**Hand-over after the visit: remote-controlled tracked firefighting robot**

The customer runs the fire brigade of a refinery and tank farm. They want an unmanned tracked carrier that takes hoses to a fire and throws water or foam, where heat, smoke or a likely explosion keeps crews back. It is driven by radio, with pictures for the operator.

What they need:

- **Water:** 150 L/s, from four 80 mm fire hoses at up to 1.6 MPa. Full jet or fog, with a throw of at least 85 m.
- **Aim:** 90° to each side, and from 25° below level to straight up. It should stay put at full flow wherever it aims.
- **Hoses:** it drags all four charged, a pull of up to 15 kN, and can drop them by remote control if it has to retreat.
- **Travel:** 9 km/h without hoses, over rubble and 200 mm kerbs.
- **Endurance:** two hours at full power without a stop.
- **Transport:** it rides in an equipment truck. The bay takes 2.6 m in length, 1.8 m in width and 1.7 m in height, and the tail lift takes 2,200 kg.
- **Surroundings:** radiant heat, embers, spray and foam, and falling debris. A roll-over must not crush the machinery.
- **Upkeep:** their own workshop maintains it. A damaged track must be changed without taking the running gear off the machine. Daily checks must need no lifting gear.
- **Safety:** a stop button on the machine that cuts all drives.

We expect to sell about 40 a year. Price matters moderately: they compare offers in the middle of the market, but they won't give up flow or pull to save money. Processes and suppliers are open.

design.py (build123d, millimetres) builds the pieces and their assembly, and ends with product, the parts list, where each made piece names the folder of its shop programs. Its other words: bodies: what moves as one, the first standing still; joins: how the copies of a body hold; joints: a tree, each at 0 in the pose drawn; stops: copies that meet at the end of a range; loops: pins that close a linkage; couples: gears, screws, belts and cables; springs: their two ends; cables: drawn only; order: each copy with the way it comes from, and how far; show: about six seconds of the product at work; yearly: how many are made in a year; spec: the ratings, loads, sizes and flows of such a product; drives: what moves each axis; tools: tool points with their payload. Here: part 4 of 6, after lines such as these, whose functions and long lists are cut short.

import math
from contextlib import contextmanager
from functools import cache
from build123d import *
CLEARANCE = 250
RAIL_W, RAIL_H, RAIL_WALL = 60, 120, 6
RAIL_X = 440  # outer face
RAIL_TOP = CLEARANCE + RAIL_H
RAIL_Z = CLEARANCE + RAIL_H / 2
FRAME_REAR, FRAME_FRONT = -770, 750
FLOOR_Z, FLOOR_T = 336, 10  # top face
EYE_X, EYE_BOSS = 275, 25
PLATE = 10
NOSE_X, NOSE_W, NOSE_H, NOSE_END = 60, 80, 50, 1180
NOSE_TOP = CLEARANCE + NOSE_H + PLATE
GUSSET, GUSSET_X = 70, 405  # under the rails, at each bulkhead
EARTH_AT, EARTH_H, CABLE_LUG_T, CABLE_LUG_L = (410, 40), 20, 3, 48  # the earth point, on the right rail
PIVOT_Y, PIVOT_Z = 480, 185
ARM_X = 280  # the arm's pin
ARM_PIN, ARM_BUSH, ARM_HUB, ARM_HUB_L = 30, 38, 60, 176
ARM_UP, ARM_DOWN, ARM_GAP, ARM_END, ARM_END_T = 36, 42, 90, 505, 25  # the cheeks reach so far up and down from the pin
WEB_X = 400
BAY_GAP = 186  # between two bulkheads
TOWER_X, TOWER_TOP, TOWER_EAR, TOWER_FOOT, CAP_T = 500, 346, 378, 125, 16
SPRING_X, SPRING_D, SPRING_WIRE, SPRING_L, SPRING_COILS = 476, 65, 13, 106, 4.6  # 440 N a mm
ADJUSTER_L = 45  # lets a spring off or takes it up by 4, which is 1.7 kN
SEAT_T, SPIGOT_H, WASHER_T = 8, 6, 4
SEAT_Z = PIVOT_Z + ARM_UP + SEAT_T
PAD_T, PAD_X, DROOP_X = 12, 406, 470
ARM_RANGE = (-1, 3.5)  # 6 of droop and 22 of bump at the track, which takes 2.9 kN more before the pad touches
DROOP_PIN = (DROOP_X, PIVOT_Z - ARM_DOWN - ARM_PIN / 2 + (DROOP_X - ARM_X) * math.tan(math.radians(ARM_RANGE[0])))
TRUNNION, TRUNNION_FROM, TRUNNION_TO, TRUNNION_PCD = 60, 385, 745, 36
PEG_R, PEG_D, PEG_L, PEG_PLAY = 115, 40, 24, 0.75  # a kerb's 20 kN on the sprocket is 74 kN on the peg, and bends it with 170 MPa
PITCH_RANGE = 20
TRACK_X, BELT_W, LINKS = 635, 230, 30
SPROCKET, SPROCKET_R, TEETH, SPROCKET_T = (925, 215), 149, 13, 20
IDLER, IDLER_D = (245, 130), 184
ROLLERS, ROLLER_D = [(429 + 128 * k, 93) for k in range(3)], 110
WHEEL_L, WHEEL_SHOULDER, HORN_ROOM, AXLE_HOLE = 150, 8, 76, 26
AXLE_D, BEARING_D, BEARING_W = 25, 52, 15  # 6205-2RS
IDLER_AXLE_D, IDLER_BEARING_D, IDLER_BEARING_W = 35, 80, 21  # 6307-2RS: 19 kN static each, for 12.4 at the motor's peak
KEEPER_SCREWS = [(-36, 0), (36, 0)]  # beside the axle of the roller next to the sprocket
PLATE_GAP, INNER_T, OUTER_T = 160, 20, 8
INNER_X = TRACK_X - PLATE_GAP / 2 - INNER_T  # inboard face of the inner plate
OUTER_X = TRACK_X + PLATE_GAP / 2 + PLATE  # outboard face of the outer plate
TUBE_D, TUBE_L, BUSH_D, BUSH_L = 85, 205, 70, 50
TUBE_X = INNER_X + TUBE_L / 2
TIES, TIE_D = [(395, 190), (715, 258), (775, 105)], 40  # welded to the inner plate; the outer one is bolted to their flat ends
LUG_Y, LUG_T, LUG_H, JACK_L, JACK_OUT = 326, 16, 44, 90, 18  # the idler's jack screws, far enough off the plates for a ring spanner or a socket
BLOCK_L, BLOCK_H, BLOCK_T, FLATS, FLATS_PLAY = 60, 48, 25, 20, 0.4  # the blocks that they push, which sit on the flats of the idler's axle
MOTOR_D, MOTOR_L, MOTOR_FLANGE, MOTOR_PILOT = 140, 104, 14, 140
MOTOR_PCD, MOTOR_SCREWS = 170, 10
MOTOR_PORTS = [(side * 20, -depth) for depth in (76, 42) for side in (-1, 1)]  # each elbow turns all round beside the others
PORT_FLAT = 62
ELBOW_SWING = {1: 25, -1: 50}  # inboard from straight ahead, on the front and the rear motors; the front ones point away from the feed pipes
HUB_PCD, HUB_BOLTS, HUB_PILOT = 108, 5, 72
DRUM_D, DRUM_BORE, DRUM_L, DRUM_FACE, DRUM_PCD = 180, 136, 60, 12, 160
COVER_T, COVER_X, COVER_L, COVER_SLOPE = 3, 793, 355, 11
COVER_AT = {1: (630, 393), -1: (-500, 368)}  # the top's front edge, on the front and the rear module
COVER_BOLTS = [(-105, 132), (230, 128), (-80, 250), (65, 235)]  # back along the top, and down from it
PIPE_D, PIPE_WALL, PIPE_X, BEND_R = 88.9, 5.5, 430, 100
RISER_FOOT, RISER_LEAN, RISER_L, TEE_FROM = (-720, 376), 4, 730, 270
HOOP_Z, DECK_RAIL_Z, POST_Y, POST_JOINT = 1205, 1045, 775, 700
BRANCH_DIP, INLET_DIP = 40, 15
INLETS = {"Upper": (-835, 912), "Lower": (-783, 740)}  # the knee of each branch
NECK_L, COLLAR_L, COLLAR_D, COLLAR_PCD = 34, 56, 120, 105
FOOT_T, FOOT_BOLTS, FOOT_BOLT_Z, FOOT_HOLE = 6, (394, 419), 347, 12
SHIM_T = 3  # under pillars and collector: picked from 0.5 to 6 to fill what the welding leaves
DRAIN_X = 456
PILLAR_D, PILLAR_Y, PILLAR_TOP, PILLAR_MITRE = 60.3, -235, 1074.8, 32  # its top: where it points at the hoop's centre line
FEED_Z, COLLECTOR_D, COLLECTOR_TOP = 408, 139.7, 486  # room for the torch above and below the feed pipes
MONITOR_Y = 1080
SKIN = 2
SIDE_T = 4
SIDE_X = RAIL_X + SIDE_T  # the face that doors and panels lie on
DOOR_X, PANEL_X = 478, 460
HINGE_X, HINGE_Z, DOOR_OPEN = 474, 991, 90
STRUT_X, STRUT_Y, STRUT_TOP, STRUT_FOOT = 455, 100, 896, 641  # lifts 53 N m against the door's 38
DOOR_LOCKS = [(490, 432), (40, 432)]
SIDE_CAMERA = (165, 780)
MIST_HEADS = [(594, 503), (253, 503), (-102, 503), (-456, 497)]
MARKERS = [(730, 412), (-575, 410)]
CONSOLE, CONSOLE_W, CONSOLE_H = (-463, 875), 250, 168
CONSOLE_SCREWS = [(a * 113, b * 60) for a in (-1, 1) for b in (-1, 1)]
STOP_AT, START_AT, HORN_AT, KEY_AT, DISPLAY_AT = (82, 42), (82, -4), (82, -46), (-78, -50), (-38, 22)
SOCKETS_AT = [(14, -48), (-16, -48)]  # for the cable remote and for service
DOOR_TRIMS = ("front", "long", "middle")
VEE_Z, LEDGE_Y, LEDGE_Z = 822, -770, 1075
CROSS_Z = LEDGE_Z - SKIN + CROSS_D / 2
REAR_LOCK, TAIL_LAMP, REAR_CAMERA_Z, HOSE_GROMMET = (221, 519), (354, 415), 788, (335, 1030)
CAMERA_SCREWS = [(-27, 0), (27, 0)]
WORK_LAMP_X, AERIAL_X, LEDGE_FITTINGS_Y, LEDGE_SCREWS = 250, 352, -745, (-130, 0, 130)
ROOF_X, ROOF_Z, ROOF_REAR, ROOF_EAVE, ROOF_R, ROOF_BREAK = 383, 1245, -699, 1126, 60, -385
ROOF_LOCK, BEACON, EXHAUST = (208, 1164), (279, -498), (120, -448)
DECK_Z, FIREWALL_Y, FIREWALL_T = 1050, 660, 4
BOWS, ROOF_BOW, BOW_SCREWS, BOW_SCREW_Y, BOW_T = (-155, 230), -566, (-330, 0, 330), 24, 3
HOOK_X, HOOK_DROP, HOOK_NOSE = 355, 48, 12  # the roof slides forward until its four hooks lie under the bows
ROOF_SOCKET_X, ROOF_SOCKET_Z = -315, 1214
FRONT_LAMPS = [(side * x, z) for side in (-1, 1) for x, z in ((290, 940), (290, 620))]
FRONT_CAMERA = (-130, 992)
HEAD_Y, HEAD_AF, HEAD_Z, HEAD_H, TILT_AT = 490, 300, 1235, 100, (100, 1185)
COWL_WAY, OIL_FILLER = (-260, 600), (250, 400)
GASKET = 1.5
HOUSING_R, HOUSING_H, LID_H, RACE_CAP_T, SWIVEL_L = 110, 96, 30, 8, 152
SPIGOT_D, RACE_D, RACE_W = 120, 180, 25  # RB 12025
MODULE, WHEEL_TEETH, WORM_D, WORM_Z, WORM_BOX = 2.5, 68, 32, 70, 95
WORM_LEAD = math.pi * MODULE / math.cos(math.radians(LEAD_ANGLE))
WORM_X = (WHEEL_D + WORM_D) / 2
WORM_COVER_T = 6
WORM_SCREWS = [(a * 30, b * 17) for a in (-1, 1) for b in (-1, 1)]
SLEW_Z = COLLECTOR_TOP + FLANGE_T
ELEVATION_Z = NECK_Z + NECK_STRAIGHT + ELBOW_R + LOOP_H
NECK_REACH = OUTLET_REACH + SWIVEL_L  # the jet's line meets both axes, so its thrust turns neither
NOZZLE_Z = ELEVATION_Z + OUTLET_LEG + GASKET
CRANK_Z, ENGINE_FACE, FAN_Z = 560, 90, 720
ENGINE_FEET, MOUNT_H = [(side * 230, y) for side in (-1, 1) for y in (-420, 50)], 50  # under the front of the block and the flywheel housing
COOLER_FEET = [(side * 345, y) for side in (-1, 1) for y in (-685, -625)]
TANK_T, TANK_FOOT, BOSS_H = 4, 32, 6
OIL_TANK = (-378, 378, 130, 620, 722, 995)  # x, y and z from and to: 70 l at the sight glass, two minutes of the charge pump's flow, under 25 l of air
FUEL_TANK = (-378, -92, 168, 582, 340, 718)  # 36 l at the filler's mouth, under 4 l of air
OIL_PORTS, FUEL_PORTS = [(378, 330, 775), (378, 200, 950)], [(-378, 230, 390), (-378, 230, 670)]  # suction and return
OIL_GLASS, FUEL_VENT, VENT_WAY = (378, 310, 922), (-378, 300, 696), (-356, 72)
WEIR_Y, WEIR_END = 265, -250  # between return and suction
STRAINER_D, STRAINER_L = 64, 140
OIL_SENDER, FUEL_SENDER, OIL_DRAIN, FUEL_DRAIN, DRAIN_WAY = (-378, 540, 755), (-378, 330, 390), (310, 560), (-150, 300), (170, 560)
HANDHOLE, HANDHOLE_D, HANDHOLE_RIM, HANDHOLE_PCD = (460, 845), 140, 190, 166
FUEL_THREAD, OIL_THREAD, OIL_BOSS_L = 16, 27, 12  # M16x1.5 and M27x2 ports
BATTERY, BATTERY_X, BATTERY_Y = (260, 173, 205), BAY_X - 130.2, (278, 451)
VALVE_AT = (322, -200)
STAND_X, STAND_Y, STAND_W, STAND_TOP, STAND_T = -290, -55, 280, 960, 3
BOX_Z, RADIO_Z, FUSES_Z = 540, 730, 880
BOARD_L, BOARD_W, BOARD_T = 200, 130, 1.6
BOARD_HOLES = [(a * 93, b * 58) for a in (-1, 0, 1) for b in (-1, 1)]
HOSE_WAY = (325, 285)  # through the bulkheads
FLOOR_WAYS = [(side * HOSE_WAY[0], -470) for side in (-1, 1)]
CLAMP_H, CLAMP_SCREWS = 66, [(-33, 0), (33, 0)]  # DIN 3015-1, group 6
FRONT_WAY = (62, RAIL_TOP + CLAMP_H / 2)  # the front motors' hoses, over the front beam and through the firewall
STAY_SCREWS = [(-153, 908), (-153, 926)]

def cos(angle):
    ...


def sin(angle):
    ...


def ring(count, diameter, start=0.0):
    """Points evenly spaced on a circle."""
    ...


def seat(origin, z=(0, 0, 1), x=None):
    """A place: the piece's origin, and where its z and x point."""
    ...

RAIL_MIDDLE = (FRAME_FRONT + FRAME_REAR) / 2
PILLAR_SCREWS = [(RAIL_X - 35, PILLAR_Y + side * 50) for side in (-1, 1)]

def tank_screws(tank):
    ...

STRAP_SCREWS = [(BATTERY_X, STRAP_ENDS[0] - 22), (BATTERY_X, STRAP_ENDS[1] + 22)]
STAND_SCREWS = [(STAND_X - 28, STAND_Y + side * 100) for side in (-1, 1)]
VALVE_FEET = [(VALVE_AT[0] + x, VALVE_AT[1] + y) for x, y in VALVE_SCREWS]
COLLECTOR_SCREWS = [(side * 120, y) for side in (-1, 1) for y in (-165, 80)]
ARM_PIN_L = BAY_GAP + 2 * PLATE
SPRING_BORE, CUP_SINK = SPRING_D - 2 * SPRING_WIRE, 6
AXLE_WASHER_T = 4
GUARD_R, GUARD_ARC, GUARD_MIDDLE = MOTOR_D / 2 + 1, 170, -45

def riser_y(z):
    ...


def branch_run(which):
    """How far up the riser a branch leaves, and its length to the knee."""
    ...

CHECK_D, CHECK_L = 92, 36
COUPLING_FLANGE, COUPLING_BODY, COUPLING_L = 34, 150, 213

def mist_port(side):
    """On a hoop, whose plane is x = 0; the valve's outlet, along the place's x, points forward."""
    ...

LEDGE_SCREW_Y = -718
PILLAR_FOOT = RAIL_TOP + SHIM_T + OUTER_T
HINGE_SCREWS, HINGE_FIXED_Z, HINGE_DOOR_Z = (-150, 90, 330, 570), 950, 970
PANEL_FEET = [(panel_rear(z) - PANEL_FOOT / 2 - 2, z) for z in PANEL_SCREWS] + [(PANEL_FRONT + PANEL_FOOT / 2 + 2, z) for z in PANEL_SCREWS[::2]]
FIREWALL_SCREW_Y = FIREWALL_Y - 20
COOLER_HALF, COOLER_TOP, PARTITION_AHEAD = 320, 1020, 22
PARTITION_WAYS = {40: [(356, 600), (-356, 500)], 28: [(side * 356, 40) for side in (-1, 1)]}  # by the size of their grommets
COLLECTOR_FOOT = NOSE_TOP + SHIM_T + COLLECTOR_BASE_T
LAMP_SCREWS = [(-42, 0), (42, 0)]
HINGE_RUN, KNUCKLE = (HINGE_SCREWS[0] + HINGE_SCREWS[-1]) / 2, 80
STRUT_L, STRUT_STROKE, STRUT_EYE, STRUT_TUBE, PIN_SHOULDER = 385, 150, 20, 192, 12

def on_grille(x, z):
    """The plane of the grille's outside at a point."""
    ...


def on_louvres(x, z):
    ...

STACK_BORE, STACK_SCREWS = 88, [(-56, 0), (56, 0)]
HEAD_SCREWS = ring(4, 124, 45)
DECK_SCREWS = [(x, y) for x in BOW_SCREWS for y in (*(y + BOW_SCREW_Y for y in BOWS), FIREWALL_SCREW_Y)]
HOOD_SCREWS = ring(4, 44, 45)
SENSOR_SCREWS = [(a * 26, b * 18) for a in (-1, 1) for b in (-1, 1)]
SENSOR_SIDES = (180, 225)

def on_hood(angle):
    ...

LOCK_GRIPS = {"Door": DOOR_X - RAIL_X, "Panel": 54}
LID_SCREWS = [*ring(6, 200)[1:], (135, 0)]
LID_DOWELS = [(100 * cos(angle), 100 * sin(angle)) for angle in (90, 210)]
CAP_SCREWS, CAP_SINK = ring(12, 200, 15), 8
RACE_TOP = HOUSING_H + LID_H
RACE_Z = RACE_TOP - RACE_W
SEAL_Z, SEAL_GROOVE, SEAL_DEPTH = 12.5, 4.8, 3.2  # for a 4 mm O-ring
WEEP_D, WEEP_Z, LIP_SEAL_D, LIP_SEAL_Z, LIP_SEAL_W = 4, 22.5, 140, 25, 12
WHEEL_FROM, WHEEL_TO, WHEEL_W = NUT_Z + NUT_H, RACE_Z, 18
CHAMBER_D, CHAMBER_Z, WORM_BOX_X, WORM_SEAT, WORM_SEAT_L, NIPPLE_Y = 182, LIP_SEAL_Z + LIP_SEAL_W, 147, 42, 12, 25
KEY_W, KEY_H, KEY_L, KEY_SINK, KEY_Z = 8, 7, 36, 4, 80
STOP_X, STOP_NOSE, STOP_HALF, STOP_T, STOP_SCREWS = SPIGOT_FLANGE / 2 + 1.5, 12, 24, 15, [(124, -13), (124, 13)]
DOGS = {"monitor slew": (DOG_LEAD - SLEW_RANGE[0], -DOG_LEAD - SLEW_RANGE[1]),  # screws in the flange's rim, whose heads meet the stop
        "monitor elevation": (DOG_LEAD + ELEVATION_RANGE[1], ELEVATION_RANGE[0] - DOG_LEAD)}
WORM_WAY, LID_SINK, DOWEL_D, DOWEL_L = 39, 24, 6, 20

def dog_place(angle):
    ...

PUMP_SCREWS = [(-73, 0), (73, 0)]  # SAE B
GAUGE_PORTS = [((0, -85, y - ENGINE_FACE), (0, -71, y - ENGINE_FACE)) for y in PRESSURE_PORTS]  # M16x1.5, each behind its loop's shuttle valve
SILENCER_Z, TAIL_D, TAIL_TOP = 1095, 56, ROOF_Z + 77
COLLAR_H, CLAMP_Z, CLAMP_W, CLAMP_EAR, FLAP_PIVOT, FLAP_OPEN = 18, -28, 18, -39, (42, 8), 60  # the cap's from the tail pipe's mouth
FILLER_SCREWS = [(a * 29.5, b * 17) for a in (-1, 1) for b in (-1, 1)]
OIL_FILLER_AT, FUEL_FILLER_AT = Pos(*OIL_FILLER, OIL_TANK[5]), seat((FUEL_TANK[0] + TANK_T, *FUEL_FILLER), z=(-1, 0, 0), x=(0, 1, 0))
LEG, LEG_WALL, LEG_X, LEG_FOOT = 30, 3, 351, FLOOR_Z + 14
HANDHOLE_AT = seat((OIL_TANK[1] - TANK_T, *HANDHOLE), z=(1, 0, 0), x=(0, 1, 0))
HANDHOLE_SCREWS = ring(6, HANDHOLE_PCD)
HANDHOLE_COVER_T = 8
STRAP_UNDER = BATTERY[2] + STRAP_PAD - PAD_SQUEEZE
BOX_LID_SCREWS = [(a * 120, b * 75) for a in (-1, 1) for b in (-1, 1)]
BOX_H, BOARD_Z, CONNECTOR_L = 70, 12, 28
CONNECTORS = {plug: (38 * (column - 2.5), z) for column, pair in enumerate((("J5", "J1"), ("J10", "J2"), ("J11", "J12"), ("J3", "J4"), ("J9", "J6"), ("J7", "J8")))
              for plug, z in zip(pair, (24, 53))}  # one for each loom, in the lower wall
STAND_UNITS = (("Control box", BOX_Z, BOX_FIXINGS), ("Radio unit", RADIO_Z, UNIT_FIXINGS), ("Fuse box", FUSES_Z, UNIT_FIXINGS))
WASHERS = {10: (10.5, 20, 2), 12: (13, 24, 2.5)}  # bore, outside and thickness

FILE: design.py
# ================================================================ Assembly: each copy's place and body, its joins, and the order of the work
PLACES, BODIES, JOINS, BENCHES = {}, {"chassis": []}, [], [[]]
X, Y, Z = Vector(1, 0, 0), Vector(0, 1, 0), Vector(0, 0, 1)
FLIP = Rot(180, 0, 0)


def listed(vector):
    return [round(value, 4) + 0 for value in Vector(vector)]


def spot(place, *point):
    """Where a point of a placed piece lies."""
    return (place * Pos(*point)).position


def heading(place, direction=Z):
    """Where a direction of a placed piece points."""
    return spot(place, *direction) - place.position


def copy_of(piece, place, body="chassis", **joins):
    """A new copy; joins go by their kind, as weld=[copies]."""
    PLACES.setdefault(piece, []).append(place)
    name = f"{piece}-{len(PLACES[piece])}"
    BODIES.setdefault(body, []).append(name)
    JOINS.extend([name, other, kind] for kind, others in joins.items() for other in others)
    return name


def step(names, move=None, **how):
    """One step: move leads from the place outward, and is one vector or a list of them."""
    if isinstance(move, list):
        how["path"] = [listed(leg) for leg in move]
    elif move is not None:
        how.update({"from": listed(move.normalized()), "travel": round(move.length, 1)})
    BENCHES[-1].append({"put": list(names), **how})
    return names


def put(piece, place, move=None, body="chassis", **joins):
    return step([copy_of(piece, place, body, **joins)], move)[0]


def insert(piece, places, travel, body="chassis", **joins):
    """Copies that go in side by side, each along its own z."""
    return step([copy_of(piece, place, body, **joins) for place in places], heading(places[0]) * travel)


def screw(size, place, points=((0, 0),), z=0, body="chassis", way_in=None):
    """Screws through a face of a placed piece, all set with medium thread locker; way_in gives the further moves of one that lies under something."""
    places, travel = [place * Pos(x, y, z) for x, y in points], int(size.split("x")[-1]) + 2
    if not way_in:
        return insert(size, places, travel, body)
    return [put(size, one, [heading(one) * travel, *way_in(one.position)], body) for one in places]


def screw_on_washer(size, place, points=((0, 0),), way_in=None):
    d = int(size.split("M")[-1].split("x")[0])
    for one in (place * Pos(*point) for point in points):
        put(f"Washer M{d}", one, [heading(one) * 20, *(way_in(one.position) if way_in else [])])
    return screw(size, place, points, WASHERS[d][2], way_in=way_in)


def past(centre, axis, distance=200):
    """The way in from the side of the centre on which a screw lies."""
    return lambda point: [axis * math.copysign(distance, (point - Vector(centre)).dot(axis))]


def clinch(d, place, sheet, thickness, points=((0, 0),), body="chassis"):
    """Nuts pressed into the back of a sheet whose face is at the place."""
    insert(f"Clinch nut M{d}", [place * Pos(x, y, -thickness) * FLIP for x, y in points], 6, body, press=[sheet])


def stud_mount(piece, place, sheet, nut, lens=None, body="chassis"):
    """A fitting on a stud, and its nut behind the sheet."""
    name = put(piece, place, heading(place) * 60, body)
    if lens:  # bonded on by the lamp's maker
        put(lens, place, heading(place, -Y if piece == "Work lamp" else Z) * 20, body, glue=[name])
    insert(nut, [place * Pos(0, 0, -sheet) * FLIP], 60 if nut in ("Lock nut", "Switch ring") else 22, body)


def bearing(kind, place, travel, inner_body, outer_body, shaft, bore):
    rings = [copy_of(f"{kind} inner ring", place, inner_body, press=[shaft] if shaft else []), copy_of(f"{kind} outer ring", place, outer_body, press=[bore] if bore else [])]
    return step(rings, heading(place) * travel)


@contextmanager
def group(name, move=None):
    """What is built aside, and then goes in as one."""
    BENCHES.append([])
    yield
    steps = BENCHES.pop()
    BENCHES[-1].append({"group": name, "steps": steps})
    step([f"@{name}"], move)


CORNERS = {"front right": (1, 1), "front left": (-1, 1), "rear right": (1, -1), "rear left": (-1, -1)}
SIDES = {"Right": 1, "Left": -1}
HINGES, STOPS, LOOPS, COUPLES, SPRINGS, DRIVES = [], [], [], [], [], []


def hinge(name, on, moves, at, axis, **more):
    HINGES.append({"name": name, "type": "hinge", "on": on, "moves": moves, "at": listed(at), "axis": listed(axis), **more})


def drive(joint, by, rated, peak, speed, **more):
    DRIVES.append({"joint": joint, "by": by, "rated": rated, "peak": peak, "speed": speed, **more})


def build_chassis():
    """MAG-welded in a jig; gives the bump pad of each corner."""
    rail_x, beam = RAIL_X - RAIL_W / 2, RAIL_W / 2
    rear = put("Rear beam", Pos(0, FRAME_REAR + beam, RAIL_Z))
    rails = {sx: put(f"{side} rail", seat((sx * rail_x, RAIL_MIDDLE, RAIL_Z), x=sx * Y), sx * X * 100, weld=[rear]) for side, sx in SIDES.items()}
    front = put("Front beam", seat((0, FRAME_FRONT - beam, RAIL_Z), x=-X), Y * 100, weld=rails.values())
    bulkheads = {sy: [put("Bulkhead", seat((0, sy * PIVOT_Y + s * (BAY_GAP + PLATE) / 2, 0), z=-Y), -Z * 260, weld=rails.values()) for s in (-1, 1)] for sy in (1, -1)}
    floor = put("Floor", Pos(0, 0, FLOOR_Z), Z * 100, weld=[*rails.values(), *bulkheads[1], *bulkheads[-1]])
    put("Battery stop", seat((BATTERY_X - BATTERY[0] / 2 - 0.2, sum(BATTERY_Y) / 2, FLOOR_Z), x=-X), Z * 60, weld=[floor])
    put("Earth boss", Pos(*EARTH_AT, RAIL_TOP), Z * 40, weld=[rails[1]])
    insert("Thread insert", [seat((sx * x, FRAME_REAR, FOOT_BOLT_Z), z=-Y) for sx in (-1, 1) for x in FOOT_BOLTS], 20, weld=[rear])
    for sx, rail in rails.items():
        insert("Thread insert", [Pos(sx * x, y, RAIL_TOP) for x, y in PILLAR_SCREWS], 20, weld=[rail])
    for corner, (sx, sy) in CORNERS.items():
        put("Spring cap", seat((sx * SPRING_X, sy * PIVOT_Y, TOWER_TOP), x=sx * X), Z * 40, weld=[*bulkheads[sy], rails[sx]])
        for s, bulkhead in zip((-1, 1), bulkheads[sy]):
            put("Tower gusset", seat((sx * GUSSET_X, sy * PIVOT_Y + s * ARM_PIN_L / 2, CLEARANCE), z=s * X, x=s * Y), -Z * 40, weld=[bulkhead, rails[sx]])
    noses = [put("Nose beam", seat((sx * NOSE_X, FRAME_FRONT, CLEARANCE + NOSE_H / 2), z=Y), Y * 60, weld=[front]) for sx in (-1, 1)]
    put("Nose plate", Pos(0, MONITOR_Y, NOSE_TOP), Z * 80, weld=[front, *noses])
    put("Nose end", seat((0, NOSE_END + OUTER_T, 0), z=-Y), Y * 40, weld=noses)
    for sx in (-1, 1):
        put("Eye boss", seat((sx * EYE_X, FRAME_REAR, RAIL_Z), z=-Y), -Y * 40, weld=[rear])
        lock = on_grille(sx * REAR_LOCK[0], RAIL_TOP)
        put("Lock lug", Location(lock) * Pos(0, 0, SIDE_T - LOCK_GRIPS["Panel"]), Z * 40, weld=[rear])
    pads = {corner: put("Bump pad", Pos(sx * PAD_X, sy * PIVOT_Y, CLEARANCE), -Z * 40, glue=[rails[sx]]) for corner, (sx, sy) in CORNERS.items()}
    insert("Tow eye", [seat((sx * EYE_X, FRAME_REAR - EYE_BOSS, RAIL_Z), z=-Y) for sx in (-1, 1)], 35)
    insert("Floor grommet", [Pos(x, y, FLOOR_Z) for x, y in FLOOR_WAYS], 20)
    insert("Drain grommet", [Pos(*way, FLOOR_Z) for way in (DRAIN_WAY, VENT_WAY)], 20)
    insert("Floor grommet", [seat((sx * HOSE_WAY[0], -PIVOT_Y - ARM_PIN_L / 2, HOSE_WAY[1]), z=-Y) for sx in (-1, 1)], 20)
    return pads


def build_arm(corner, bump_pad):
    """A suspension arm on its pin, with its spring and the pin that it droops on to; gives the peg that stops the module."""
    sx, sy = CORNERS[corner]
    arm, out = f"{corner} arm", sx * X
    at = lambda x, y=0, z=PIVOT_Z: Vector(sx * x, sy * PIVOT_Y + y, z)
    foot = at(SPRING_X, 0, SEAT_Z)
    with group(arm, out * 320):  # the arm is hung let down, and jacked up against its spring until the droop pin goes in
        hub = put("Arm hub", seat(at(ARM_X), z=Y), body=arm)
        cheeks = [put("Arm cheek", seat(at(ARM_X, s * (ARM_GAP + PLATE) / 2), z=-sx * Y, x=out), s * Y * 60, arm, weld=[hub]) for s in (-1, 1)]
        web = put("Arm web", seat(at(WEB_X), z=X, x=Y), Z * 100, arm, weld=cheeks)
        end = put("Arm end", seat(at(ARM_END + ARM_END_T / 2), z=X, x=sy * Y), out * 40, arm, weld=cheeks)
        put("Trunnion", seat(at(TRUNNION_TO), z=out, x=Z), out * 160, arm, weld=[web, end])
        peg = put("Stop peg", seat(at(ARM_END + ARM_END_T, sy * PEG_R), z=out), out * 30, arm, weld=[end])
        plate = put("Spring seat", seat(at(SPRING_X, 0, SEAT_Z), x=out), Z * 40, arm, weld=[*cheeks, end])
        put("Arm sole", seat(at(0, 0, PIVOT_Z - ARM_DOWN), x=out), -Z * 40, arm, weld=cheeks)
        put("Spring spigot", Pos(at(SPRING_X, 0, SEAT_Z)), Z * 30, arm, weld=[plate])
        for s in (-1, 1):
            put("Arm bush", seat(at(ARM_X, s * ARM_HUB_L / 2), z=s * Y), s * Y * 40, arm, press=[hub])
        insert("Swivel nipple", [seat(at(ARM_X, 0, PIVOT_Z - ARM_HUB / 2), z=-Z)], 10, arm)
        spring = put("Front spring" if sy > 0 else "Rear spring", Pos(foot), Z * 30)
        put("Spring cup", Pos(foot + Z * SPRING_L), Z * 30)
    for x, z in ((ARM_X, PIVOT_Z), DROOP_PIN):
        pin = put("Arm pin", seat(at(x, -sy * ARM_PIN_L / 2, z), z=-sy * Y), -sy * Y * 220)
        tail = seat(at(x, sy * ARM_PIN_L / 2, z), z=sy * Y)
        put("Pin washer", tail, sy * Y * 20)
        screw("Hex bolt M12x25", tail, z=WASHER_T)
    put("Thin nut M16", Pos(at(SPRING_X, 0, TOWER_TOP + CAP_T)), Z * 20)
    screw(f"Hex bolt M16x{ADJUSTER_L}", Pos(foot), z=SPRING_L - CUP_SINK + ADJUSTER_L)
    hinge(f"{corner} suspension", "chassis", arm, at(ARM_X), -sx * Y, range=list(ARM_RANGE))
    STOPS.extend({"joint": f"{corner} suspension", "at": angle, "between": pair} for angle, pair in zip(ARM_RANGE, ([cheeks[0], pin], [plate, bump_pad])))
    SPRINGS.append({"copy": spring, "from": [arm, listed(foot)], "to": ["chassis", listed(foot + Z * SPRING_L)]})
    return peg


def hose_elbows(corner):
    """The places of a travel motor's four elbows, which point inboard and forward."""
    sx, sy = CORNERS[corner]
    return [seat((sx * (INNER_X + depth), sy * (SPROCKET[0] + y), SPROCKET[1] + PORT_FLAT), x=(-sx * sin(ELBOW_SWING[sy]), cos(ELBOW_SWING[sy]), 0)) for y, depth in MOTOR_PORTS]

def build_module(corner, peg):
    sx, sy = CORNERS[corner]
    module, track, out, ahead = f"{corner} module", f"{corner} track", sx * X, sy * Y
    at = lambda x, y, z: Vector(sx * x, sy * y, z)
    flat_at = lambda x: seat((sx * x, 0, 0), z=sy * X, x=ahead)
    facing = lambda x, centre, way=1: seat(at(x, *centre), z=way * out, x=ahead)
    pivot, faces = (PIVOT_Y, PIVOT_Z), ((INNER_X, -1), (OUTER_X, 1))
    cover = Location((sx * COVER_X, *COVER_AT[sy]), (sy * COVER_SLOPE, 0, 0))
    cover_bolts = [spot(cover, 0, -back, -down) for back, down in COVER_BOLTS]

    def weld_lug(plate, x, way):
        put("Tension lug", seat(at(x + way * JACK_OUT, LUG_Y, IDLER[1]), z=ahead, x=way * out), way * out * 30, module, weld=[plate])

    def bolt_plate(x, way, centres, size, kept=None):
        insert("Axle washer", [facing(x, centre, way) for centre in centres if centre != kept], 20, module)
        if kept:
            insert("Axle keeper", [facing(x, kept, way)], 20, module)
            screw("Hex bolt M8x16", facing(x, kept, way), KEEPER_SCREWS, AXLE_WASHER_T, module)
        insert(f"Hex bolt {size}", [facing(x + way * AXLE_WASHER_T, centre, way) for centre in centres], 40, module)
        put("Tension block", facing(x, IDLER, way), way * out * 30, module)
        insert("Axle washer", [facing(x + way * BLOCK_T, IDLER, way)], 20, module)
        screw("Hex bolt M12x25", facing(x, IDLER, way), z=BLOCK_T + AXLE_WASHER_T, body=module)

    with group(module, out * 260):
        inner = put("Inner plate", flat_at(INNER_X + INNER_T / 2), body=module)
        tube = put("Pivot tube", facing(TUBE_X, pivot), out * 60, module, weld=[inner])
        insert("Plate tie", [facing(TRACK_X, tie) for tie in TIES], 40, module, weld=[inner])
        weld_lug(inner, *faces[0])
        for way in (-1, 1):
            put("Pivot bush", facing(TUBE_X + way * TUBE_L / 2, pivot, way), way * out * 60, module, press=[tube])
        wheels = {}
        for k, centre in enumerate([IDLER, *ROLLERS]):
            wheel, piece, shaft, spacer, rings, width = ((f"{corner} roller {k}", "Roller", "Axle", "Axle spacer", "Wheel bearing", BEARING_W) if k else
                                                         (f"{corner} idler", "Idler", "Idler axle", "Idler spacer", "Idler bearing", IDLER_BEARING_W))
            with group(wheel, out * 200):
                wheels[wheel] = put(piece, facing(TRACK_X, centre), body=wheel)
                axle = copy_of(shaft, facing(TRACK_X, centre), module)
                for way in (-1, 1):
                    bearing(rings, facing(TRACK_X + way * (WHEEL_L / 2 - width), centre, way), 30, module, wheel, None, wheels[wheel])
                step([axle], out * 220)
                for way in (-1, 1):
                    put(spacer, facing(TRACK_X + way * WHEEL_L / 2, centre, way), way * out * 55, module)
            hinge(wheel, module, wheel, at(TRACK_X, *centre), -X)
        bolt_plate(*faces[0], ROLLERS, "M12x35", ROLLERS[-1])  # finger-tight until the outer plate is on, so that the axles find their holes in it
        drum = facing(TRACK_X + SPROCKET_T / 2, SPROCKET)
        with group(f"{corner} sprocket", out * 200):
            put("Drive drum", drum, body=track)
            sprocket = put("Sprocket", facing(TRACK_X, SPROCKET), -out * 30, track)
            screw("Socket screw M10x35", drum * FLIP, ring(6, DRUM_PCD), SPROCKET_T, track)
        motor = seat(at(INNER_X, *SPROCKET), z=out, x=Z)
        halves = step([copy_of("Travel motor", motor, module), copy_of("Travel motor hub", facing(INNER_X, SPROCKET), track)], -out * 200)
        screw("Hex bolt M12x30", drum, ring(HUB_BOLTS, HUB_PCD), DRUM_L, track)
        flange = motor * Pos(0, 0, -MOTOR_FLANGE) * FLIP
        with group(f"{corner} guard", -out * 120):
            guard_ring = put("Guard ring", flange, body=module)
            put("Motor guard", seat(spot(flange, 0, 0, SIDE_T), z=-out, x=(0, sy * cos(GUARD_MIDDLE), sin(GUARD_MIDDLE))), -out * 30, module, weld=[guard_ring])
        screw("Socket screw M10x35", flange, ring(MOTOR_SCREWS, MOTOR_PCD, 90), SIDE_T, module)
        for elbow in sorted(hose_elbows(corner), key=lambda place: heading(place, X).dot(place.position), reverse=True):
            put("Hose elbow", elbow, Z * 15, module)
        # The endless belt is hung on the sprocket from the open side, and levered over the idler while that is let off
        belt = step([copy_of("Track belt", flat_at(TRACK_X), module)], in_place="wound")[0]
        with group(f"{corner} outer plate", out * 60):  # the register is greased; the ties' ends stay dry
            outer = put("Outer plate", flat_at(OUTER_X - PLATE / 2), body=module)
            insert("Cover post", [seat(point - out * (COVER_X - OUTER_X), z=out) for point in cover_bolts], 30, module, weld=[outer])
            weld_lug(outer, *faces[1])
        insert("Axle washer", [facing(OUTER_X, tie) for tie in TIES], 20, module)
        insert("Hex bolt M12x30", [facing(OUTER_X + AXLE_WASHER_T, tie) for tie in TIES], 40, module)
        bolt_plate(*faces[1], ROLLERS, "M12x25")
        for x, way in faces:
            lug = seat(at(x + way * JACK_OUT, LUG_Y + LUG_T / 2, IDLER[1]), z=ahead, x=Z)
            put("Nut M10", lug, way * out * 30, module)
            screw(f"Hex bolt M10x{JACK_L}", lug, z=IDLER[0] + BLOCK_L / 2 + JACK_L - LUG_Y - LUG_T / 2, body=module)
    arm, cap = f"{corner} arm", seat(at(TRUNNION_TO, *pivot), z=out, x=Z)
    put("Trunnion cap", cap, out * 20, arm)
    screw("Socket screw M10x25", cap, ring(2, TRUNNION_PCD, 90), OUTER_T, arm)
    put("Pivot nipple", cap, out * 20, arm)
    put(f"{'Right' if sx > 0 else 'Left'} track cover", cover, [out * 260], module)
    insert("Hex bolt M10x20", [seat(point, z=out) for point in cover_bolts], 25, module)
    hinge(f"{corner} pitch", arm, module, at(TRACK_X, *pivot), X, range=[-PITCH_RANGE, PITCH_RANGE], holds_by="load")
    STOPS.extend({"joint": f"{corner} pitch", "at": way * PITCH_RANGE, "between": [inner, peg]} for way in (-1, 1))
    hinge(track, module, track, at(TRACK_X, *SPROCKET), -X)
    # Its torque is the slow range's: 400 cm3 a turn, 25 MPa at the relief valves, 88% efficient. Its speed is the fast range's: 200 cm3 and 40 l a minute give 194 rpm, 10.9 km an hour
    drive(track, halves, 1100, 1400, 1160, brake=True)
    COUPLES.extend({"follows": wheel, "drive": track, "between": [copy, sprocket], "belt": belt} for wheel, copy in wheels.items())


def tank_ports(ports):
    return [seat((x - math.copysign(TANK_T, x), y, z), z=math.copysign(1, x) * X, x=-Y) for x, y, z in ports]


def on_stand(z):
    return seat((STAND_X, STAND_Y, z), z=-X, x=-Y)


EARTH_LUGS = [seat((*EARTH_AT, RAIL_TOP + EARTH_H + k * CABLE_LUG_T), x=way * Y) for k, way in enumerate((1, -1))]  # of the battery's cable and the engine's strap
VENT_PORT = seat(tank_ports([FUEL_VENT])[0].position, z=-X, x=Z)
STRAINER_PORT = seat((STRAINER_L / 2 + BOSS_H, *OIL_PORTS[0][1:]), z=-X)


def fit_out_oil_tank(trough, bosses):
    """What is welded in while the tank is open; gives the weir."""
    suction, back = (spot(port, 0, 0, -OIL_BOSS_L) for port in tank_ports(OIL_PORTS))
    pipe = put("Suction pipe", seat(suction, z=-X), -X * 30, weld=bosses[:1])
    insert("Oil boss", [STRAINER_PORT], 20, weld=[pipe])
    put("Return pipe", Pos(back), -X * 30, weld=bosses[1:])
    return put("Oil tank weir", seat((0, WEIR_Y, 0), z=-Y), Z * 300, weld=[trough])


def build_engine_bay():
    floor, crank = Pos(0, 0, FLOOR_Z), Pos(0, ENGINE_FACE, CRANK_Z)
    put("Cooler", Pos(), Z * 80)
    screw("Hex bolt M8x16", floor, COOLER_FEET, 6)
    insert("Engine mount", [Pos(x, y, FLOOR_Z) for x, y in ENGINE_FEET], 30)
    insert("Nut M12", [Pos(x, y, FLOOR_Z - FLOOR_T) * FLIP for x, y in ENGINE_FEET], 20)
    with group("power pack", [Y * 60, Z * 800]):
        step([copy_of("Engine", crank), copy_of("Silencer", Pos()), copy_of("Air cleaner", Pos()), copy_of("Engine controller", Pos())])
        pump = seat(crank.position, z=Y)
        put("Drive pump", pump, Y * 30)
        screw("Socket screw M12x35", pump, PUMP_SCREWS, 16)
        insert("Pressure sensor", [Pos(spot(pump, *mouth)) for mouth, _ in GAUGE_PORTS], 20)
    screw("Hex bolt M12x25", floor, ENGINE_FEET, MOUNT_H + 12)
    put("Valve block", Pos(*VALVE_AT, FLOOR_Z), Z * 60)
    screw("Hex bolt M8x20", floor, VALVE_FEET, 10)
    for lug in EARTH_LUGS:
        put("Cable lug", lug, Z * 20)
    screw_on_washer("Hex bolt M10x25", EARTH_LUGS[-1] * Pos(0, 0, CABLE_LUG_T))
    for y in BATTERY_Y:
        put("Battery", Pos(BATTERY_X, y, FLOOR_Z), Z * 260)
    with group("strap", Z * 260):
        strap = put("Battery strap", Pos(BATTERY_X, 0, FLOOR_Z))
        put("Strap pad", Pos(BATTERY_X, 0, FLOOR_Z + STRAP_UNDER), -Z * 220, glue=[strap])
    screw("Hex bolt M8x12", floor, STRAP_SCREWS, SKIN)
    for which, tank, ports, sender, drain, filler, boss, elbow, stopper in (("Fuel", FUEL_TANK, FUEL_PORTS, FUEL_SENDER, FUEL_DRAIN, FUEL_FILLER_AT, "Tank boss", "Hose elbow", "Drain plug"),
                                                                            ("Oil", OIL_TANK, OIL_PORTS, OIL_SENDER, OIL_DRAIN, OIL_FILLER_AT, "Oil boss", "Oil elbow", "Drain cock")):
        with group(f"{which.lower()} tank", Z * 450):
            trough = put(f"{which} tank trough", Pos())
            bosses = insert(boss, tank_ports(ports), 20, weld=[trough])
            stays = [fit_out_oil_tank(trough, bosses)] if which == "Oil" else []
            top = put(f"{which} tank top", Pos(), Z * 400, weld=[trough, *stays])  # the weir is reached through the open ends
            put("Filler ring", filler * Pos(0, 0, -TANK_T), [-heading(filler) * 5, Y * 300], weld=[top if which == "Oil" else trough])
            if which == "Oil":
                put("Handhole ring", HANDHOLE_AT * Pos(0, 0, -TANK_T), [-X * 5, Y * 300], weld=[trough])
            for y, way in ((tank[2], -1), (tank[3], 1)):
                end = put(f"{which} tank end", seat(((tank[0] + tank[1]) / 2, y, 0), x=way * X), way * Y * 30, weld=[trough, top])
                if which == "Oil":
                    insert("Oil tank leg", [Pos(sx * LEG_X, y - way * (TANK_T + LEG / 2), LEG_FOOT) for sx in (-1, 1)], -60, weld=[end, trough])
            for collar, fitting, port in (("Tank boss", "Level sender", tank_ports([sender])[0]), ("Drain boss", stopper, Pos(*drain, tank[4]) * FLIP),
                                          (boss, "Sight glass", tank_ports([OIL_GLASS])[0]) if which == "Oil" else (boss, "Vent valve", VENT_PORT)):
                insert(collar, [port], 20, weld=[trough])
                insert(fitting, [port * Pos(0, 0, BOSS_H)], 20)
            insert(elbow, [port * Pos(0, 0, BOSS_H) for port in tank_ports(ports)], 20)
        screw("Hex bolt M8x12", floor, tank_screws(tank), TANK_T)
    with group("electrics", Z * 700):
        stand = put("Electrics stand", Pos(STAND_X, STAND_Y, FLOOR_Z))
        for piece, z, holes in STAND_UNITS:
            clinch(5, on_stand(z), stand, STAND_T, holes)
            put(piece, on_stand(z), -X * 30)
            screw("Socket screw M5x10", on_stand(z), holes, 4)
        box = on_stand(BOX_Z)
        insert("Box connector", [box * Location((x, -85, z), (90, 0, 0)) for x, z in CONNECTORS.values()], 15)
        put("Control board", box * Pos(0, 0, BOARD_Z), -X * 80)
        screw("Button screw M3x8", box, BOARD_HOLES, BOARD_Z + BOARD_T)
        put("Control box lid", box, -X * 20)
        screw("Socket screw M5x16", box, BOX_LID_SCREWS, BOX_H + 4)
    screw("Hex bolt M8x12", floor, STAND_SCREWS, STAND_T, way_in=lambda point: [Z * 40, -X * 300])


def fit_fillers():
    for piece, filler in (("Fuel filler", FUEL_FILLER_AT), ("Tank filler", OIL_FILLER_AT)):
        put(piece, filler, heading(filler) * 20)
        screw("Socket screw M5x16", filler, FILLER_SCREWS, 4)
    strainer = STRAINER_PORT * Pos(0, 0, BOSS_H)
    put("Suction strainer", strainer, [-X * 20, Vector(strainer.position.X, *HANDHOLE) - strainer.position, X * 600])
    put("Handhole cover", HANDHOLE_AT, [X * 20, -Z * 100, X * 200])
    screw("Socket screw M6x16", HANDHOLE_AT, HANDHOLE_SCREWS, HANDHOLE_COVER_T)


UP_RISER = Vector(0, sin(RISER_LEAN), cos(RISER_LEAN))
DOWN_BRANCH = Vector(0, -cos(BRANCH_DIP), -sin(BRANCH_DIP))
OUT_OF_INLET = Vector(0, -cos(INLET_DIP), -sin(INLET_DIP))
PARTITION = seat((0, *RISER_FOOT), z=X.cross(UP_RISER)) * Pos(0, 0, -PARTITION_AHEAD)
ROOF_SOCKET = seat((ROOF_SOCKET_X, ROOF_BOW, ROOF_SOCKET_Z), z=-Y)
MIST_PORTS = {sx: Pos(sx * PIPE_X, 0, 0) * mist_port(sx) for sx in (-1, 1)}
COLLARS, FRAMES = {}, {}


def inlet(sx, which, run):
    """A place on an inlet's axis, so far out from its knee."""
    return seat(Vector(sx * PIPE_X, *INLETS[which]) + OUT_OF_INLET * run, z=OUT_OF_INLET)


def coupling_place(sx, which):
    """Its oil port looks inboard, and 30 degrees up."""
    return seat(inlet(sx, which, NECK_L + COLLAR_L + GASKET).position, z=OUT_OF_INLET, x=OUT_OF_INLET.cross(X) * sin(30) - sx * X * cos(30))


def across_side(sx):
    """The plane of a door's gas spring."""
    return seat((0, STRUT_Y, 0), z=-sx * Y, x=sx * X)


def cage_side(side, across):
    """One hoop with its riser, inlets and frames, TIG-welded to the members that run across."""
    sx = SIDES[side]
    foot = Vector(sx * PIPE_X, *RISER_FOOT)
    with group(f"{side.lower()} hoop", sx * X * 100 if across else None):
        hoop = put(f"{side} hoop", Pos(sx * PIPE_X, 0, 0))
        insert("Mist boss", [MIST_PORTS[sx]], 30, weld=[hoop])
        tee = put("Inlet tee", seat(foot, z=UP_RISER), -UP_RISER * 40, weld=[hoop])
        riser = put("Riser", seat(foot, z=UP_RISER), -UP_RISER * 40, weld=[tee])
        put(f"{side} riser foot", Pos(foot), -Z * 30, weld=[riser])
        for which in INLETS:
            branch = put(f"{which} branch", seat(foot + UP_RISER * branch_run(which)[0], z=DOWN_BRANCH), DOWN_BRANCH * 150, weld=[tee])
            neck = put("Inlet neck", inlet(sx, which, 0), OUT_OF_INLET * 40, weld=[branch])
            COLLARS[sx, which] = put("Inlet collar", inlet(sx, which, NECK_L), OUT_OF_INLET * 40, weld=[neck])
        pillar = put("Pillar", Pos(sx * PIPE_X, PILLAR_Y, PILLAR_FOOT), -Z * 60, weld=[hoop])
        put("Pillar foot", seat((sx * PIPE_X, PILLAR_Y, PILLAR_FOOT - OUTER_T / 2), x=sx * X), -Z * 30, weld=[pillar])
        plane = seat((sx * (RAIL_X + SIDE_T / 2), 0, 0), z=X, x=Y)
        frame = put("Door frame", plane, sx * X * 60, weld=[hoop, pillar])
        FRAMES[sx] = frame
        put("Strut lug", across_side(sx), -sx * X * 60, weld=[frame])
        panel_frame = put("Panel frame", plane, sx * X * 60, weld=[riser, tee, pillar])
        for d, sheet, points in ((5, frame, [(y, HINGE_FIXED_Z) for y in HINGE_SCREWS]), (6, panel_frame, PANEL_FEET)):
            insert(f"Clinch nut M{d}", [on_side(sx, RAIL_X, *point) * FLIP for point in points], 6, press=[sheet])
    return hoop, tee, frame


def build_cage():
    """Once welded it is stood on its own chassis: its feet are spotted from the inserts and the nose plate through the collector's base, and only then drilled."""
    collector = Pos(0, MONITOR_Y, FEED_Z)
    with group("cage", Z * 1100):
        sides = [cage_side("Right", False)]
        tube = put("Cross tube", seat((0, riser_y(CROSS_Z), CROSS_Z), z=X, x=UP_RISER), -X * 60)
        strip = put("Ledge strip", Pos(0, LEDGE_SCREW_Y, LEDGE_Z - SKIN), -Z * 30, weld=[tube])
        bows = [*(put("Deck bow", Pos(0, y, DECK_RAIL_Z), -X * 60) for y in BOWS), put("Roof bow", Pos(0, ROOF_BOW, HOOP_Z), -X * 60)]
        wall = put("Firewall", Pos(0, FIREWALL_Y, 0), -X * 100)
        put("Stand stay", seat((STAND_X + STAND_T, 0, 0), z=X, x=Y), -Z * 60, weld=[bows[0]])
        sides.append(cage_side("Left", True))
        put("Cooler partition", PARTITION, -heading(PARTITION) * 40, weld=[tube, *(tee for _, tee, _ in sides)])
        for piece, hole in (("Deck grommet", 40), ("Hose grommet", 28)):
            insert(piece, [PARTITION * Pos(*point) for point in PARTITION_WAYS[hole]], 20)
        clinch(6, Pos(0, LEDGE_SCREW_Y, LEDGE_Z - SKIN), strip, SIDE_T, [(x, 0) for x in LEDGE_SCREWS])
        for member, y, top, thickness in ((bows[0], BOWS[0] + BOW_SCREW_Y, DECK_Z, BOW_T), (bows[1], BOWS[1] + BOW_SCREW_Y, DECK_Z, BOW_T), (wall, FIREWALL_SCREW_Y, DECK_Z, FIREWALL_T)):
            clinch(6, Pos(0, y, top - SKIN), member, thickness, [(x, 0) for x in BOW_SCREWS])
        for hoop, tee, frame in sides:
            JOINS.extend([*([bow, hoop, "weld"] for bow in bows), [tube, tee, "weld"], [wall, frame, "weld"]])
        with group("collector", Y * 200):
            pot = put("Collector", collector)
            for sx, (hoop, _, _) in zip(SIDES.values(), sides):  # welded all round, inside and out, while both ends of the pot are open
                run = Vector(-sx * PIPE_X, MONITOR_Y - POST_Y, 0).normalized()
                put("Feed pipe", seat((sx * PIPE_X, POST_Y, FEED_Z), x=run), -run * 60, weld=[pot, hoop])
            put("Collector base", Pos(0, MONITOR_Y, NOSE_TOP + SHIM_T), -Z * 40, weld=[pot])
            put("Collector flange", seat((0, MONITOR_Y, COLLECTOR_TOP), x=-Y), Z * 40, weld=[pot])
        on_wall = lambda x, z: seat((x, FIREWALL_Y, z), z=Y)
        for lamp in FRONT_LAMPS:
            stud_mount("Head lamp", on_wall(*lamp), FIREWALL_T, "Nut M10", "Head lamp lens")
        stud_mount("Driving camera", on_wall(*FRONT_CAMERA), FIREWALL_T, "Thin nut M12")
        for port in MIST_PORTS.values():
            insert("Mist valve", [port * Pos(0, 0, BOSS_H)], 20)
        insert("Bundle grommet", [on_wall(sx * FRONT_WAY[0], FRONT_WAY[1]) for sx in (-1, 1)], 20)
        stud_mount("Panel socket", ROOF_SOCKET, BOW_T, "Thin nut M12")
    for sx in (-1, 1):
        put("Pillar shim", seat((sx * PIPE_X, PILLAR_Y, RAIL_TOP), x=sx * X), sx * X * 80)
        put("Collector shim", seat((0, MONITOR_Y + sum(y for _, y in COLLECTOR_SCREWS) / 4, NOSE_TOP), x=sx * X), sx * X * 100)
    for point in STAY_SCREWS:  # through the left door
        screw("Socket screw M6x12", seat((STAND_X, *point), z=-X), way_in=lambda _: [-X * 80, (Y - Z) * 60, -X * 150])
    for sx in (-1, 1):
        clamp = Pos(sx * FRONT_WAY[0], FRAME_FRONT - RAIL_W / 2, RAIL_TOP)
        put("Hose clamp", clamp, Z * 20)
        screw("Socket screw M6x80", clamp, CLAMP_SCREWS, CLAMP_H)
    window = lambda point: [Z * 90, *past((0, PILLAR_Y, 0), Y, 120)(point), *past((0, 0, 0), X)(point)]
    screw_on_washer("Hex bolt M10x25", Pos(0, 0, PILLAR_FOOT), [(sx * x, y) for sx in (-1, 1) for x, y in PILLAR_SCREWS], window)
    screw_on_washer("Socket screw M10x20", seat((0, FRAME_REAR - FOOT_T, FOOT_BOLT_Z), z=-Y), [(sx * x, 0) for sx in (-1, 1) for x in FOOT_BOLTS])
    screw_on_washer("Hex bolt M12x55", Pos(0, MONITOR_Y, COLLECTOR_FOOT), COLLECTOR_SCREWS)
    insert("Nut M12", [Pos(x, MONITOR_Y + y, NOSE_TOP - PLATE) * FLIP for x, y in COLLECTOR_SCREWS], 20)
    lows = [(0, MONITOR_Y, NOSE_TOP + SHIM_T), *((sx * DRAIN_X, RISER_FOOT[0], RISER_FOOT[1] - FOOT_T) for sx in (-1, 1))]
    insert("Drain valve", [Pos(low) * FLIP for low in lows], 10)


def build_inlets():
    for sx in (-1, 1):
        for which in INLETS:
            face = inlet(sx, which, NECK_L + COLLAR_L)
            put("Check valve", face * Pos(0, 0, -CHECK_L), OUT_OF_INLET * 45, press=[COLLARS[sx, which]])
            put("Inlet gasket", face, OUT_OF_INLET * 20)
            coupling = coupling_place(sx, which)
            put("Coupling flange", coupling, OUT_OF_INLET * 20)
            screw("Socket screw M6x30", face, ring(6, COLLAR_PCD), GASKET + COUPLING_FLANGE - 14)
            put("Coupling cylinder", coupling, OUT_OF_INLET * 70)
            put("Coupling spigot", coupling, OUT_OF_INLET * 70)


def fit_marker(place, sheet, body="chassis"):
    clinch(4, place, sheet, SKIN, LAMP_SCREWS, body)
    step([copy_of(part, place, body) for part in ("Marker lamp", "Marker lens")], heading(place) * 20)
    screw("Button screw M4x12", place, LAMP_SCREWS, 7, body)


def fit_lock(place):
    """A cam lock of the rear panel, its cam along the place's x."""
    stud_mount("Panel lock", place, SKIN, "Lock nut")
    put("Panel lock cam", place, -heading(place) * 10)


def on_side(sx, face, y, z, x=Y):
    return seat((sx * face, y, z), z=sx * X, x=x)


CONSOLE_PLACE = on_side(-1, PANEL_X + SKIN, *CONSOLE, x=-Y)
SWITCHES = {"Stop button": STOP_AT, "Start button": START_AT, "Horn button": HORN_AT, "Key switch": KEY_AT, "Display": DISPLAY_AT}


def build_side(side):
    sx = SIDES[side]
    skin = seat((sx * PANEL_X, 0, 0), z=X, x=Y)
    put("Frame grommet", on_side(sx, SIDE_X, *MARKERS[1]), sx * X * 20)
    with group(f"{side.lower()} panel", [Z * 4, sx * X * 60, Z * 900]):  # over the head of the spring's adjuster
        panel = put(f"{side} side panel", skin)
        for which in ("fourth", "last"):
            put(f"{side} {which} trim", skin, sx * X * 30, weld=[panel])  # tacked
        stud_mount("Mist head", on_side(sx, PANEL_X, *MIST_HEADS[3]), SKIN, "Thin nut M12")
        fit_marker(on_side(sx, PANEL_X, *MARKERS[1]), panel)
        if sx < 0:
            clinch(4, CONSOLE_PLACE * Pos(0, 0, -SKIN), panel, SKIN, CONSOLE_SCREWS)
            put("Console", CONSOLE_PLACE, -X * 20)
            screw("Button screw M4x8", CONSOLE_PLACE, CONSOLE_SCREWS)
            for piece, (x, y) in SWITCHES.items():
                stud_mount(piece, CONSOLE_PLACE * Pos(-x, y), SKIN, "Switch ring")
            for x, y in SOCKETS_AT:
                stud_mount("Panel socket", CONSOLE_PLACE * Pos(-x, y), SKIN, "Thin nut M12")
    insert("Button screw M6x12", [on_side(sx, SIDE_X + SKIN, *foot) for foot in PANEL_FEET], 14)


def build_door(side):
    """A top-hung door, its two cam locks, and the gas spring that lifts it on to the hinge's stop."""
    sx, door, tube, ram = SIDES[side], *(f"{side.lower()} {part}" for part in ("door", "gas spring", "gas spring rod"))
    out, frame, skin = sx * X, FRAMES[sx], seat((sx * DOOR_X, 0, 0), z=X, x=Y)
    leaf, locks = seat((sx * SIDE_X, HINGE_RUN, 0), z=-sx * Y, x=out), {f"{door} lock {k + 1}": on_side(sx, DOOR_X, *lock, x=-Z) for k, lock in enumerate(DOOR_LOCKS)}
    top, foot = (Vector(sx * STRUT_X, STRUT_Y - OUTER_T / 2 - PIN_SHOULDER / 2, z) for z in (STRUT_TOP, STRUT_FOOT))
    pin = lambda eye: seat(eye + Y * PIN_SHOULDER / 2, z=-Y)
    leaves = step([copy_of("Door hinge", leaf), copy_of("Door hinge leaf", leaf, door)], out * 50)
    insert("Button screw M5x10", [on_side(sx, SIDE_X + 2, y, HINGE_FIXED_Z) for y in HINGE_SCREWS], 12)
    for y in HINGE_SCREWS:
        put("Nut M5", on_side(sx, HINGE_X, y, HINGE_DOOR_Z) * FLIP, [-out * 8, -Z * 60, out * 100], door)
    with group(door, out * 80):
        sheet = put(f"{side} door", skin, body=door)
        for which in DOOR_TRIMS:
            put(f"{side} {which} trim", skin, out * 30, door, weld=[sheet])
        put("Door rib", across_side(sx), -out * 40, door, weld=[sheet])
        for head in MIST_HEADS[:3]:
            stud_mount("Mist head", on_side(sx, DOOR_X, *head), SKIN, "Thin nut M12", body=door)
        stud_mount("Driving camera", on_side(sx, DOOR_X, *SIDE_CAMERA), SKIN, "Thin nut M12", body=door)
        fit_marker(on_side(sx, DOOR_X, *MARKERS[0]), sheet, door)
        for lock, place in locks.items():
            step([copy_of("Door lock", place, door), copy_of("Door lock spindle", place, lock)], out * 60)
            insert("Lock nut", [place * Pos(0, 0, -SKIN) * FLIP], 60, door)
        step([copy_of("Gas spring", seat(top, z=Y, x=-Z), tube), copy_of("Gas spring rod", seat(foot + Z * STRUT_L, z=Y, x=-Z), ram)], -out * 40)
        insert("Strut pin", [pin(foot)], 25, door)
    insert("Button screw M5x10", [on_side(sx, DOOR_X, y, HINGE_DOOR_Z) for y in HINGE_SCREWS], 12, door)
    # The hinge's nuts, the upper pin and the cams go on with the door held open, not from inside
    put("Strut pin", pin(top), [-Y * 25, -out * 88, Z * 400])
    cams = [put("Door lock cam", place, [-out * 12, Z * 100, Y * (-50 - place.position.Y), -out * 44, Z * 650], lock) for lock, place in locks.items()]
    for (lock, place), cam in zip(locks.items(), cams):
        hinge(lock, door, lock, place.position, out, range=[0, 90], holds_by=[cam, frame])
    hinge(door, "chassis", door, (sx * HINGE_X, 0, HINGE_Z), -sx * Y, range=[0, DOOR_OPEN], after={lock: 90 for lock in locks}, holds_by=[cams[0], frame])
    hinge(tube, "chassis", tube, top, -sx * Y)
    HINGES.append({"name": ram, "type": "slide", "on": tube, "moves": ram, "at": listed(foot), "axis": [0, 0, -1], "range": [STRUT_L - STRUT_STROKE - STRUT_TOP + STRUT_FOOT, STRUT_L - STRUT_TOP + STRUT_FOOT]})
    LOOPS.append({"between": [ram, door], "at": listed(foot), "axis": listed(Y)})
    STOPS.extend([{"joint": door, "at": 0, "between": [sheet, frame]}, {"joint": door, "at": DOOR_OPEN, "between": leaves}])

def build_rear_and_top():
    with group("rear panel", Z * 800):
        grille = put("Grille", Pos())
        put("Louvre panel", Pos(), Z * 40, weld=[grille])
        camera = Location(on_grille(0, REAR_CAMERA_Z))
        put("Camera plate", camera * Pos(0, 0, -SKIN), Y * 20)
        screw("Button screw M4x8", camera, CAMERA_SCREWS)
        stud_mount("Driving camera", camera, SKIN + SIDE_T, "Thin nut M12")
        for sx in (-1, 1):
            fit_marker(Location(on_grille(sx * TAIL_LAMP[0], TAIL_LAMP[1])) * Rot(0, 0, 90), grille)
            fit_lock(Location(on_grille(sx * REAR_LOCK[0], REAR_LOCK[1])) * Rot(0, 0, -90))
            insert("Hose grommet", [Location(on_louvres(sx * HOSE_GROMMET[0], HOSE_GROMMET[1]))], 20)
            stud_mount("Work lamp", Pos(sx * WORK_LAMP_X, LEDGE_FITTINGS_Y, LEDGE_Z), SKIN, "Nut M10", "Work lamp lens")
            stud_mount("Aerial", Pos(sx * AERIAL_X, LEDGE_FITTINGS_Y, LEDGE_Z), SKIN, "Nut M10")
    screw("Button screw M6x12", Pos(0, LEDGE_SCREW_Y, LEDGE_Z), [(x, 0) for x in LEDGE_SCREWS])
    deck = Pos(0, 0, DECK_Z)
    with group("deck", Z * 120):
        plate = put("Deck", deck)
        put("Cable cowl", deck * Pos(*COWL_WAY), Z * 30, weld=[plate])
        put("Head pad", deck * Pos(0, HEAD_Y, -SKIN), -Z * 30, weld=[plate])
        insert("Deck grommet", [deck * Pos(*COWL_WAY)], -20)
    screw("Button screw M6x12", deck, DECK_SCREWS)
    locks, stack = {sx: seat((sx * ROOF_LOCK[0], ROOF_REAR, ROOF_LOCK[1]), z=-Y, x=-Z) for sx in (-1, 1)}, Pos(*EXHAUST, ROOF_Z)
    with group("roof", [-Y * (HOOK_NOSE + 1), Z * 200]):
        roof = put("Roof", Pos())
        for y, z in ((ROOF_BOW, ROOF_Z - SKIN), (BOWS[0], DECK_Z)):
            for sx in (-1, 1):
                put("Roof hook", seat((sx * HOOK_X, y, z), z=X, x=Y), -Z * 30, weld=[roof])
        for sx, colour in ((-1, "Red"), (1, "Blue")):
            put("Roof cheek", seat((sx * (ROOF_X - SKIN / 2), 0, 0), z=X, x=Y), sx * X * 30, weld=[roof])
            stud_mount("Panel lock", locks[sx], SKIN, "Lock nut")
            stud_mount("Beacon", Pos(sx * BEACON[0], BEACON[1], ROOF_Z), SKIN, "Nut M10", f"{colour} beacon dome")
        clinch(5, stack, roof, SKIN, STACK_SCREWS)
    collar = copy_of("Stack collar", stack)
    step([collar, copy_of("Stack gaiter", stack, crimp=[collar])], Z * 100)
    screw("Button screw M5x8", stack, STACK_SCREWS, SKIN)
    mouth = Pos(*EXHAUST, TAIL_TOP)
    _, flap = step([copy_of("Rain cap clamp", mouth, clamp=["Silencer-1"]), copy_of("Rain cap", mouth, "rain cap")], Z * 60)
    screw("Socket screw M5x16", mouth * seat((-4, CLAMP_EAR, CLAMP_Z), z=-X))
    insert("Nut M5", [mouth * seat((4, CLAMP_EAR, CLAMP_Z), z=X)], 15)
    hinge("rain cap", "chassis", "rain cap", spot(mouth, 0, *FLAP_PIVOT), -X, range=[0, FLAP_OPEN], holds_by="load")
    STOPS.append({"joint": "rain cap", "at": 0, "between": [flap, "Silencer-1"]})
    for sx, lock in locks.items():  # the cams turn down in front of the cross tube and keep the roof on its hooks; they are put in locked
        put("Panel lock cam", lock, [Y * 8, sx * X * 157, Y * 90, -Z * 250, sx * X * 200])


def build_camera_head():
    base, hood, tilt = Pos(0, HEAD_Y, DECK_Z), Pos(0, HEAD_Y, HEAD_Z), Vector(0, HEAD_Y + TILT_AT[0], TILT_AT[1])
    unit = step([copy_of("Pan base", base), copy_of("Pan yoke", base, "camera head"), copy_of("Tilt camera", Pos(tilt), "camera")], Z * 40)
    screw("Socket screw M5x16", base, HEAD_SCREWS, 6, way_in=past(base.position, X))
    with group("camera hood", Z * 120):
        put("Camera hood", hood, body="camera head")
        for angle in SENSOR_SIDES:
            face = hood * Location(on_hood(angle))
            put("Sensor module", face * Pos(0, 0, -SKIN), -heading(face) * 20, "camera head")
            screw("Button screw M3x8", face, SENSOR_SCREWS, body="camera head")
    screw("Button screw M5x8", hood, HOOD_SCREWS, body="camera head")
    hinge("camera pan", "chassis", "camera head", base.position, Z, range=[-180, 180])
    hinge("camera tilt", "camera head", "camera", tilt, X, range=[-90, 90])
    drive("camera pan", unit[:2], 6, 9, 40)
    drive("camera tilt", unit[1:], 2, 3, 30)


def build_swivel(joint, place, fixed, moving, axis, limits):
    """A swivel with its worm drive, built from the spigot's flange down."""
    down, worm_body = -heading(place), f"{joint} worm"
    level = lambda z: place * Pos(0, 0, z)
    upside_down = lambda z: level(z) * FLIP
    end = lambda side, y: place * seat((WORM_X, side * y, WORM_Z), z=side * Y, x=X)
    spigot = put("Spigot", place, body=moving)
    with group(f"{joint} bearing", down * 140):  # pressed on by its inner ring
        lid = put("Swivel lid", level(HOUSING_H), body=fixed)
        bearing("Race", level(RACE_Z), 40, moving, fixed, spigot, lid)
        put("Race cap", level(RACE_TOP), -down * 20, fixed)
        screw("Socket screw M6x30", upside_down(HOUSING_H + CAP_SINK), CAP_SCREWS, body=fixed)
        insert("Dowel", [upside_down(HOUSING_H + DOWEL_L / 2) * Pos(x, -y) for x, y in LID_DOWELS], 15, fixed, press=[lid])
    put("Wheel key", place * seat((SPIGOT_D / 2 - KEY_SINK, 0, KEY_Z), z=X, x=Z), [heading(place, X) * 8, down * 100], moving)
    wheel = put("Worm wheel", place, down * 100, moving)
    insert("Spigot nut", [upside_down(WHEEL_FROM)], 60, moving)
    put("Swivel seal", level(SEAL_Z), down * 20, moving)
    with group(f"{joint} housing", down * 100):  # slides on by hand
        housing = put("Swivel housing", place, body=fixed)
        put("Lip seal", level(LIP_SEAL_Z), -down * 80, fixed, press=[housing])
    screw("Socket screw M8x90", upside_down(LID_SINK), LID_SCREWS, body=fixed)
    dogs = [screw("Socket screw M10x16", place * dog_place(angle), body=moving)[0] for angle in DOGS[joint]]
    stop = put("Swivel stop", level(RACE_TOP + RACE_CAP_T), -down * 30, fixed)
    screw("Socket screw M8x40", level(RACE_TOP + RACE_CAP_T), STOP_SCREWS, STOP_T, fixed)
    shaft = place * seat((WORM_X, 0, WORM_Z), z=Y, x=-X)
    worm = step([copy_of("Worm", shaft, worm_body)], heading(shaft) * 190, lead=round(WORM_LEAD, 4), at=listed(shaft.position))[0]
    for side in (-1, 1):
        bearing("Worm bearing", end(side, WORM_BOX - WORM_SEAT_L), 45, worm_body, fixed, worm, None)
    cover = put("Worm cover", end(1, WORM_BOX), heading(shaft) * 35, fixed)
    motor = step([copy_of("Gear motor", end(-1, WORM_BOX), fixed), copy_of("Gear motor shaft", end(-1, WORM_BOX), worm_body)], -heading(shaft) * 20)
    for side in (-1, 1):
        screw("Socket screw M6x16", end(side, WORM_BOX), WORM_SCREWS, WORM_COVER_T, fixed)
    put("Worm cap", end(1, WORM_BOX), heading(shaft) * 30, fixed, press=[cover])
    insert("Swivel nipple", [place * seat((WORM_BOX_X, NIPPLE_Y, WORM_Z), z=X)], 10, fixed)
    hinge(joint, fixed, moving, place.position, axis, range=list(limits))
    STOPS.extend({"joint": joint, "at": angle, "between": [dog, stop]} for angle, dog in zip(limits[::-round(down.dot(axis))], dogs))
    hinge(worm_body, fixed, worm_body, shaft.position, heading(shaft))
    COUPLES.append({"follows": worm_body, "drive": joint, "ratio": round(down.dot(axis)) * WHEEL_TEETH, "between": [worm, wheel]})
    drive(joint, motor, 300, 450, 9)  # 12 N m at 100 rpm, 68 to 1, 37% efficient; the current limit of its bridge sets the peak


SLEW = seat((0, MONITOR_Y, SLEW_Z), x=-Y)
ELEVATION = seat((NECK_REACH, MONITOR_Y, ELEVATION_Z), z=-X, x=-Y)
NOZZLE = seat((0, MONITOR_Y, NOZZLE_Z), x=-X)
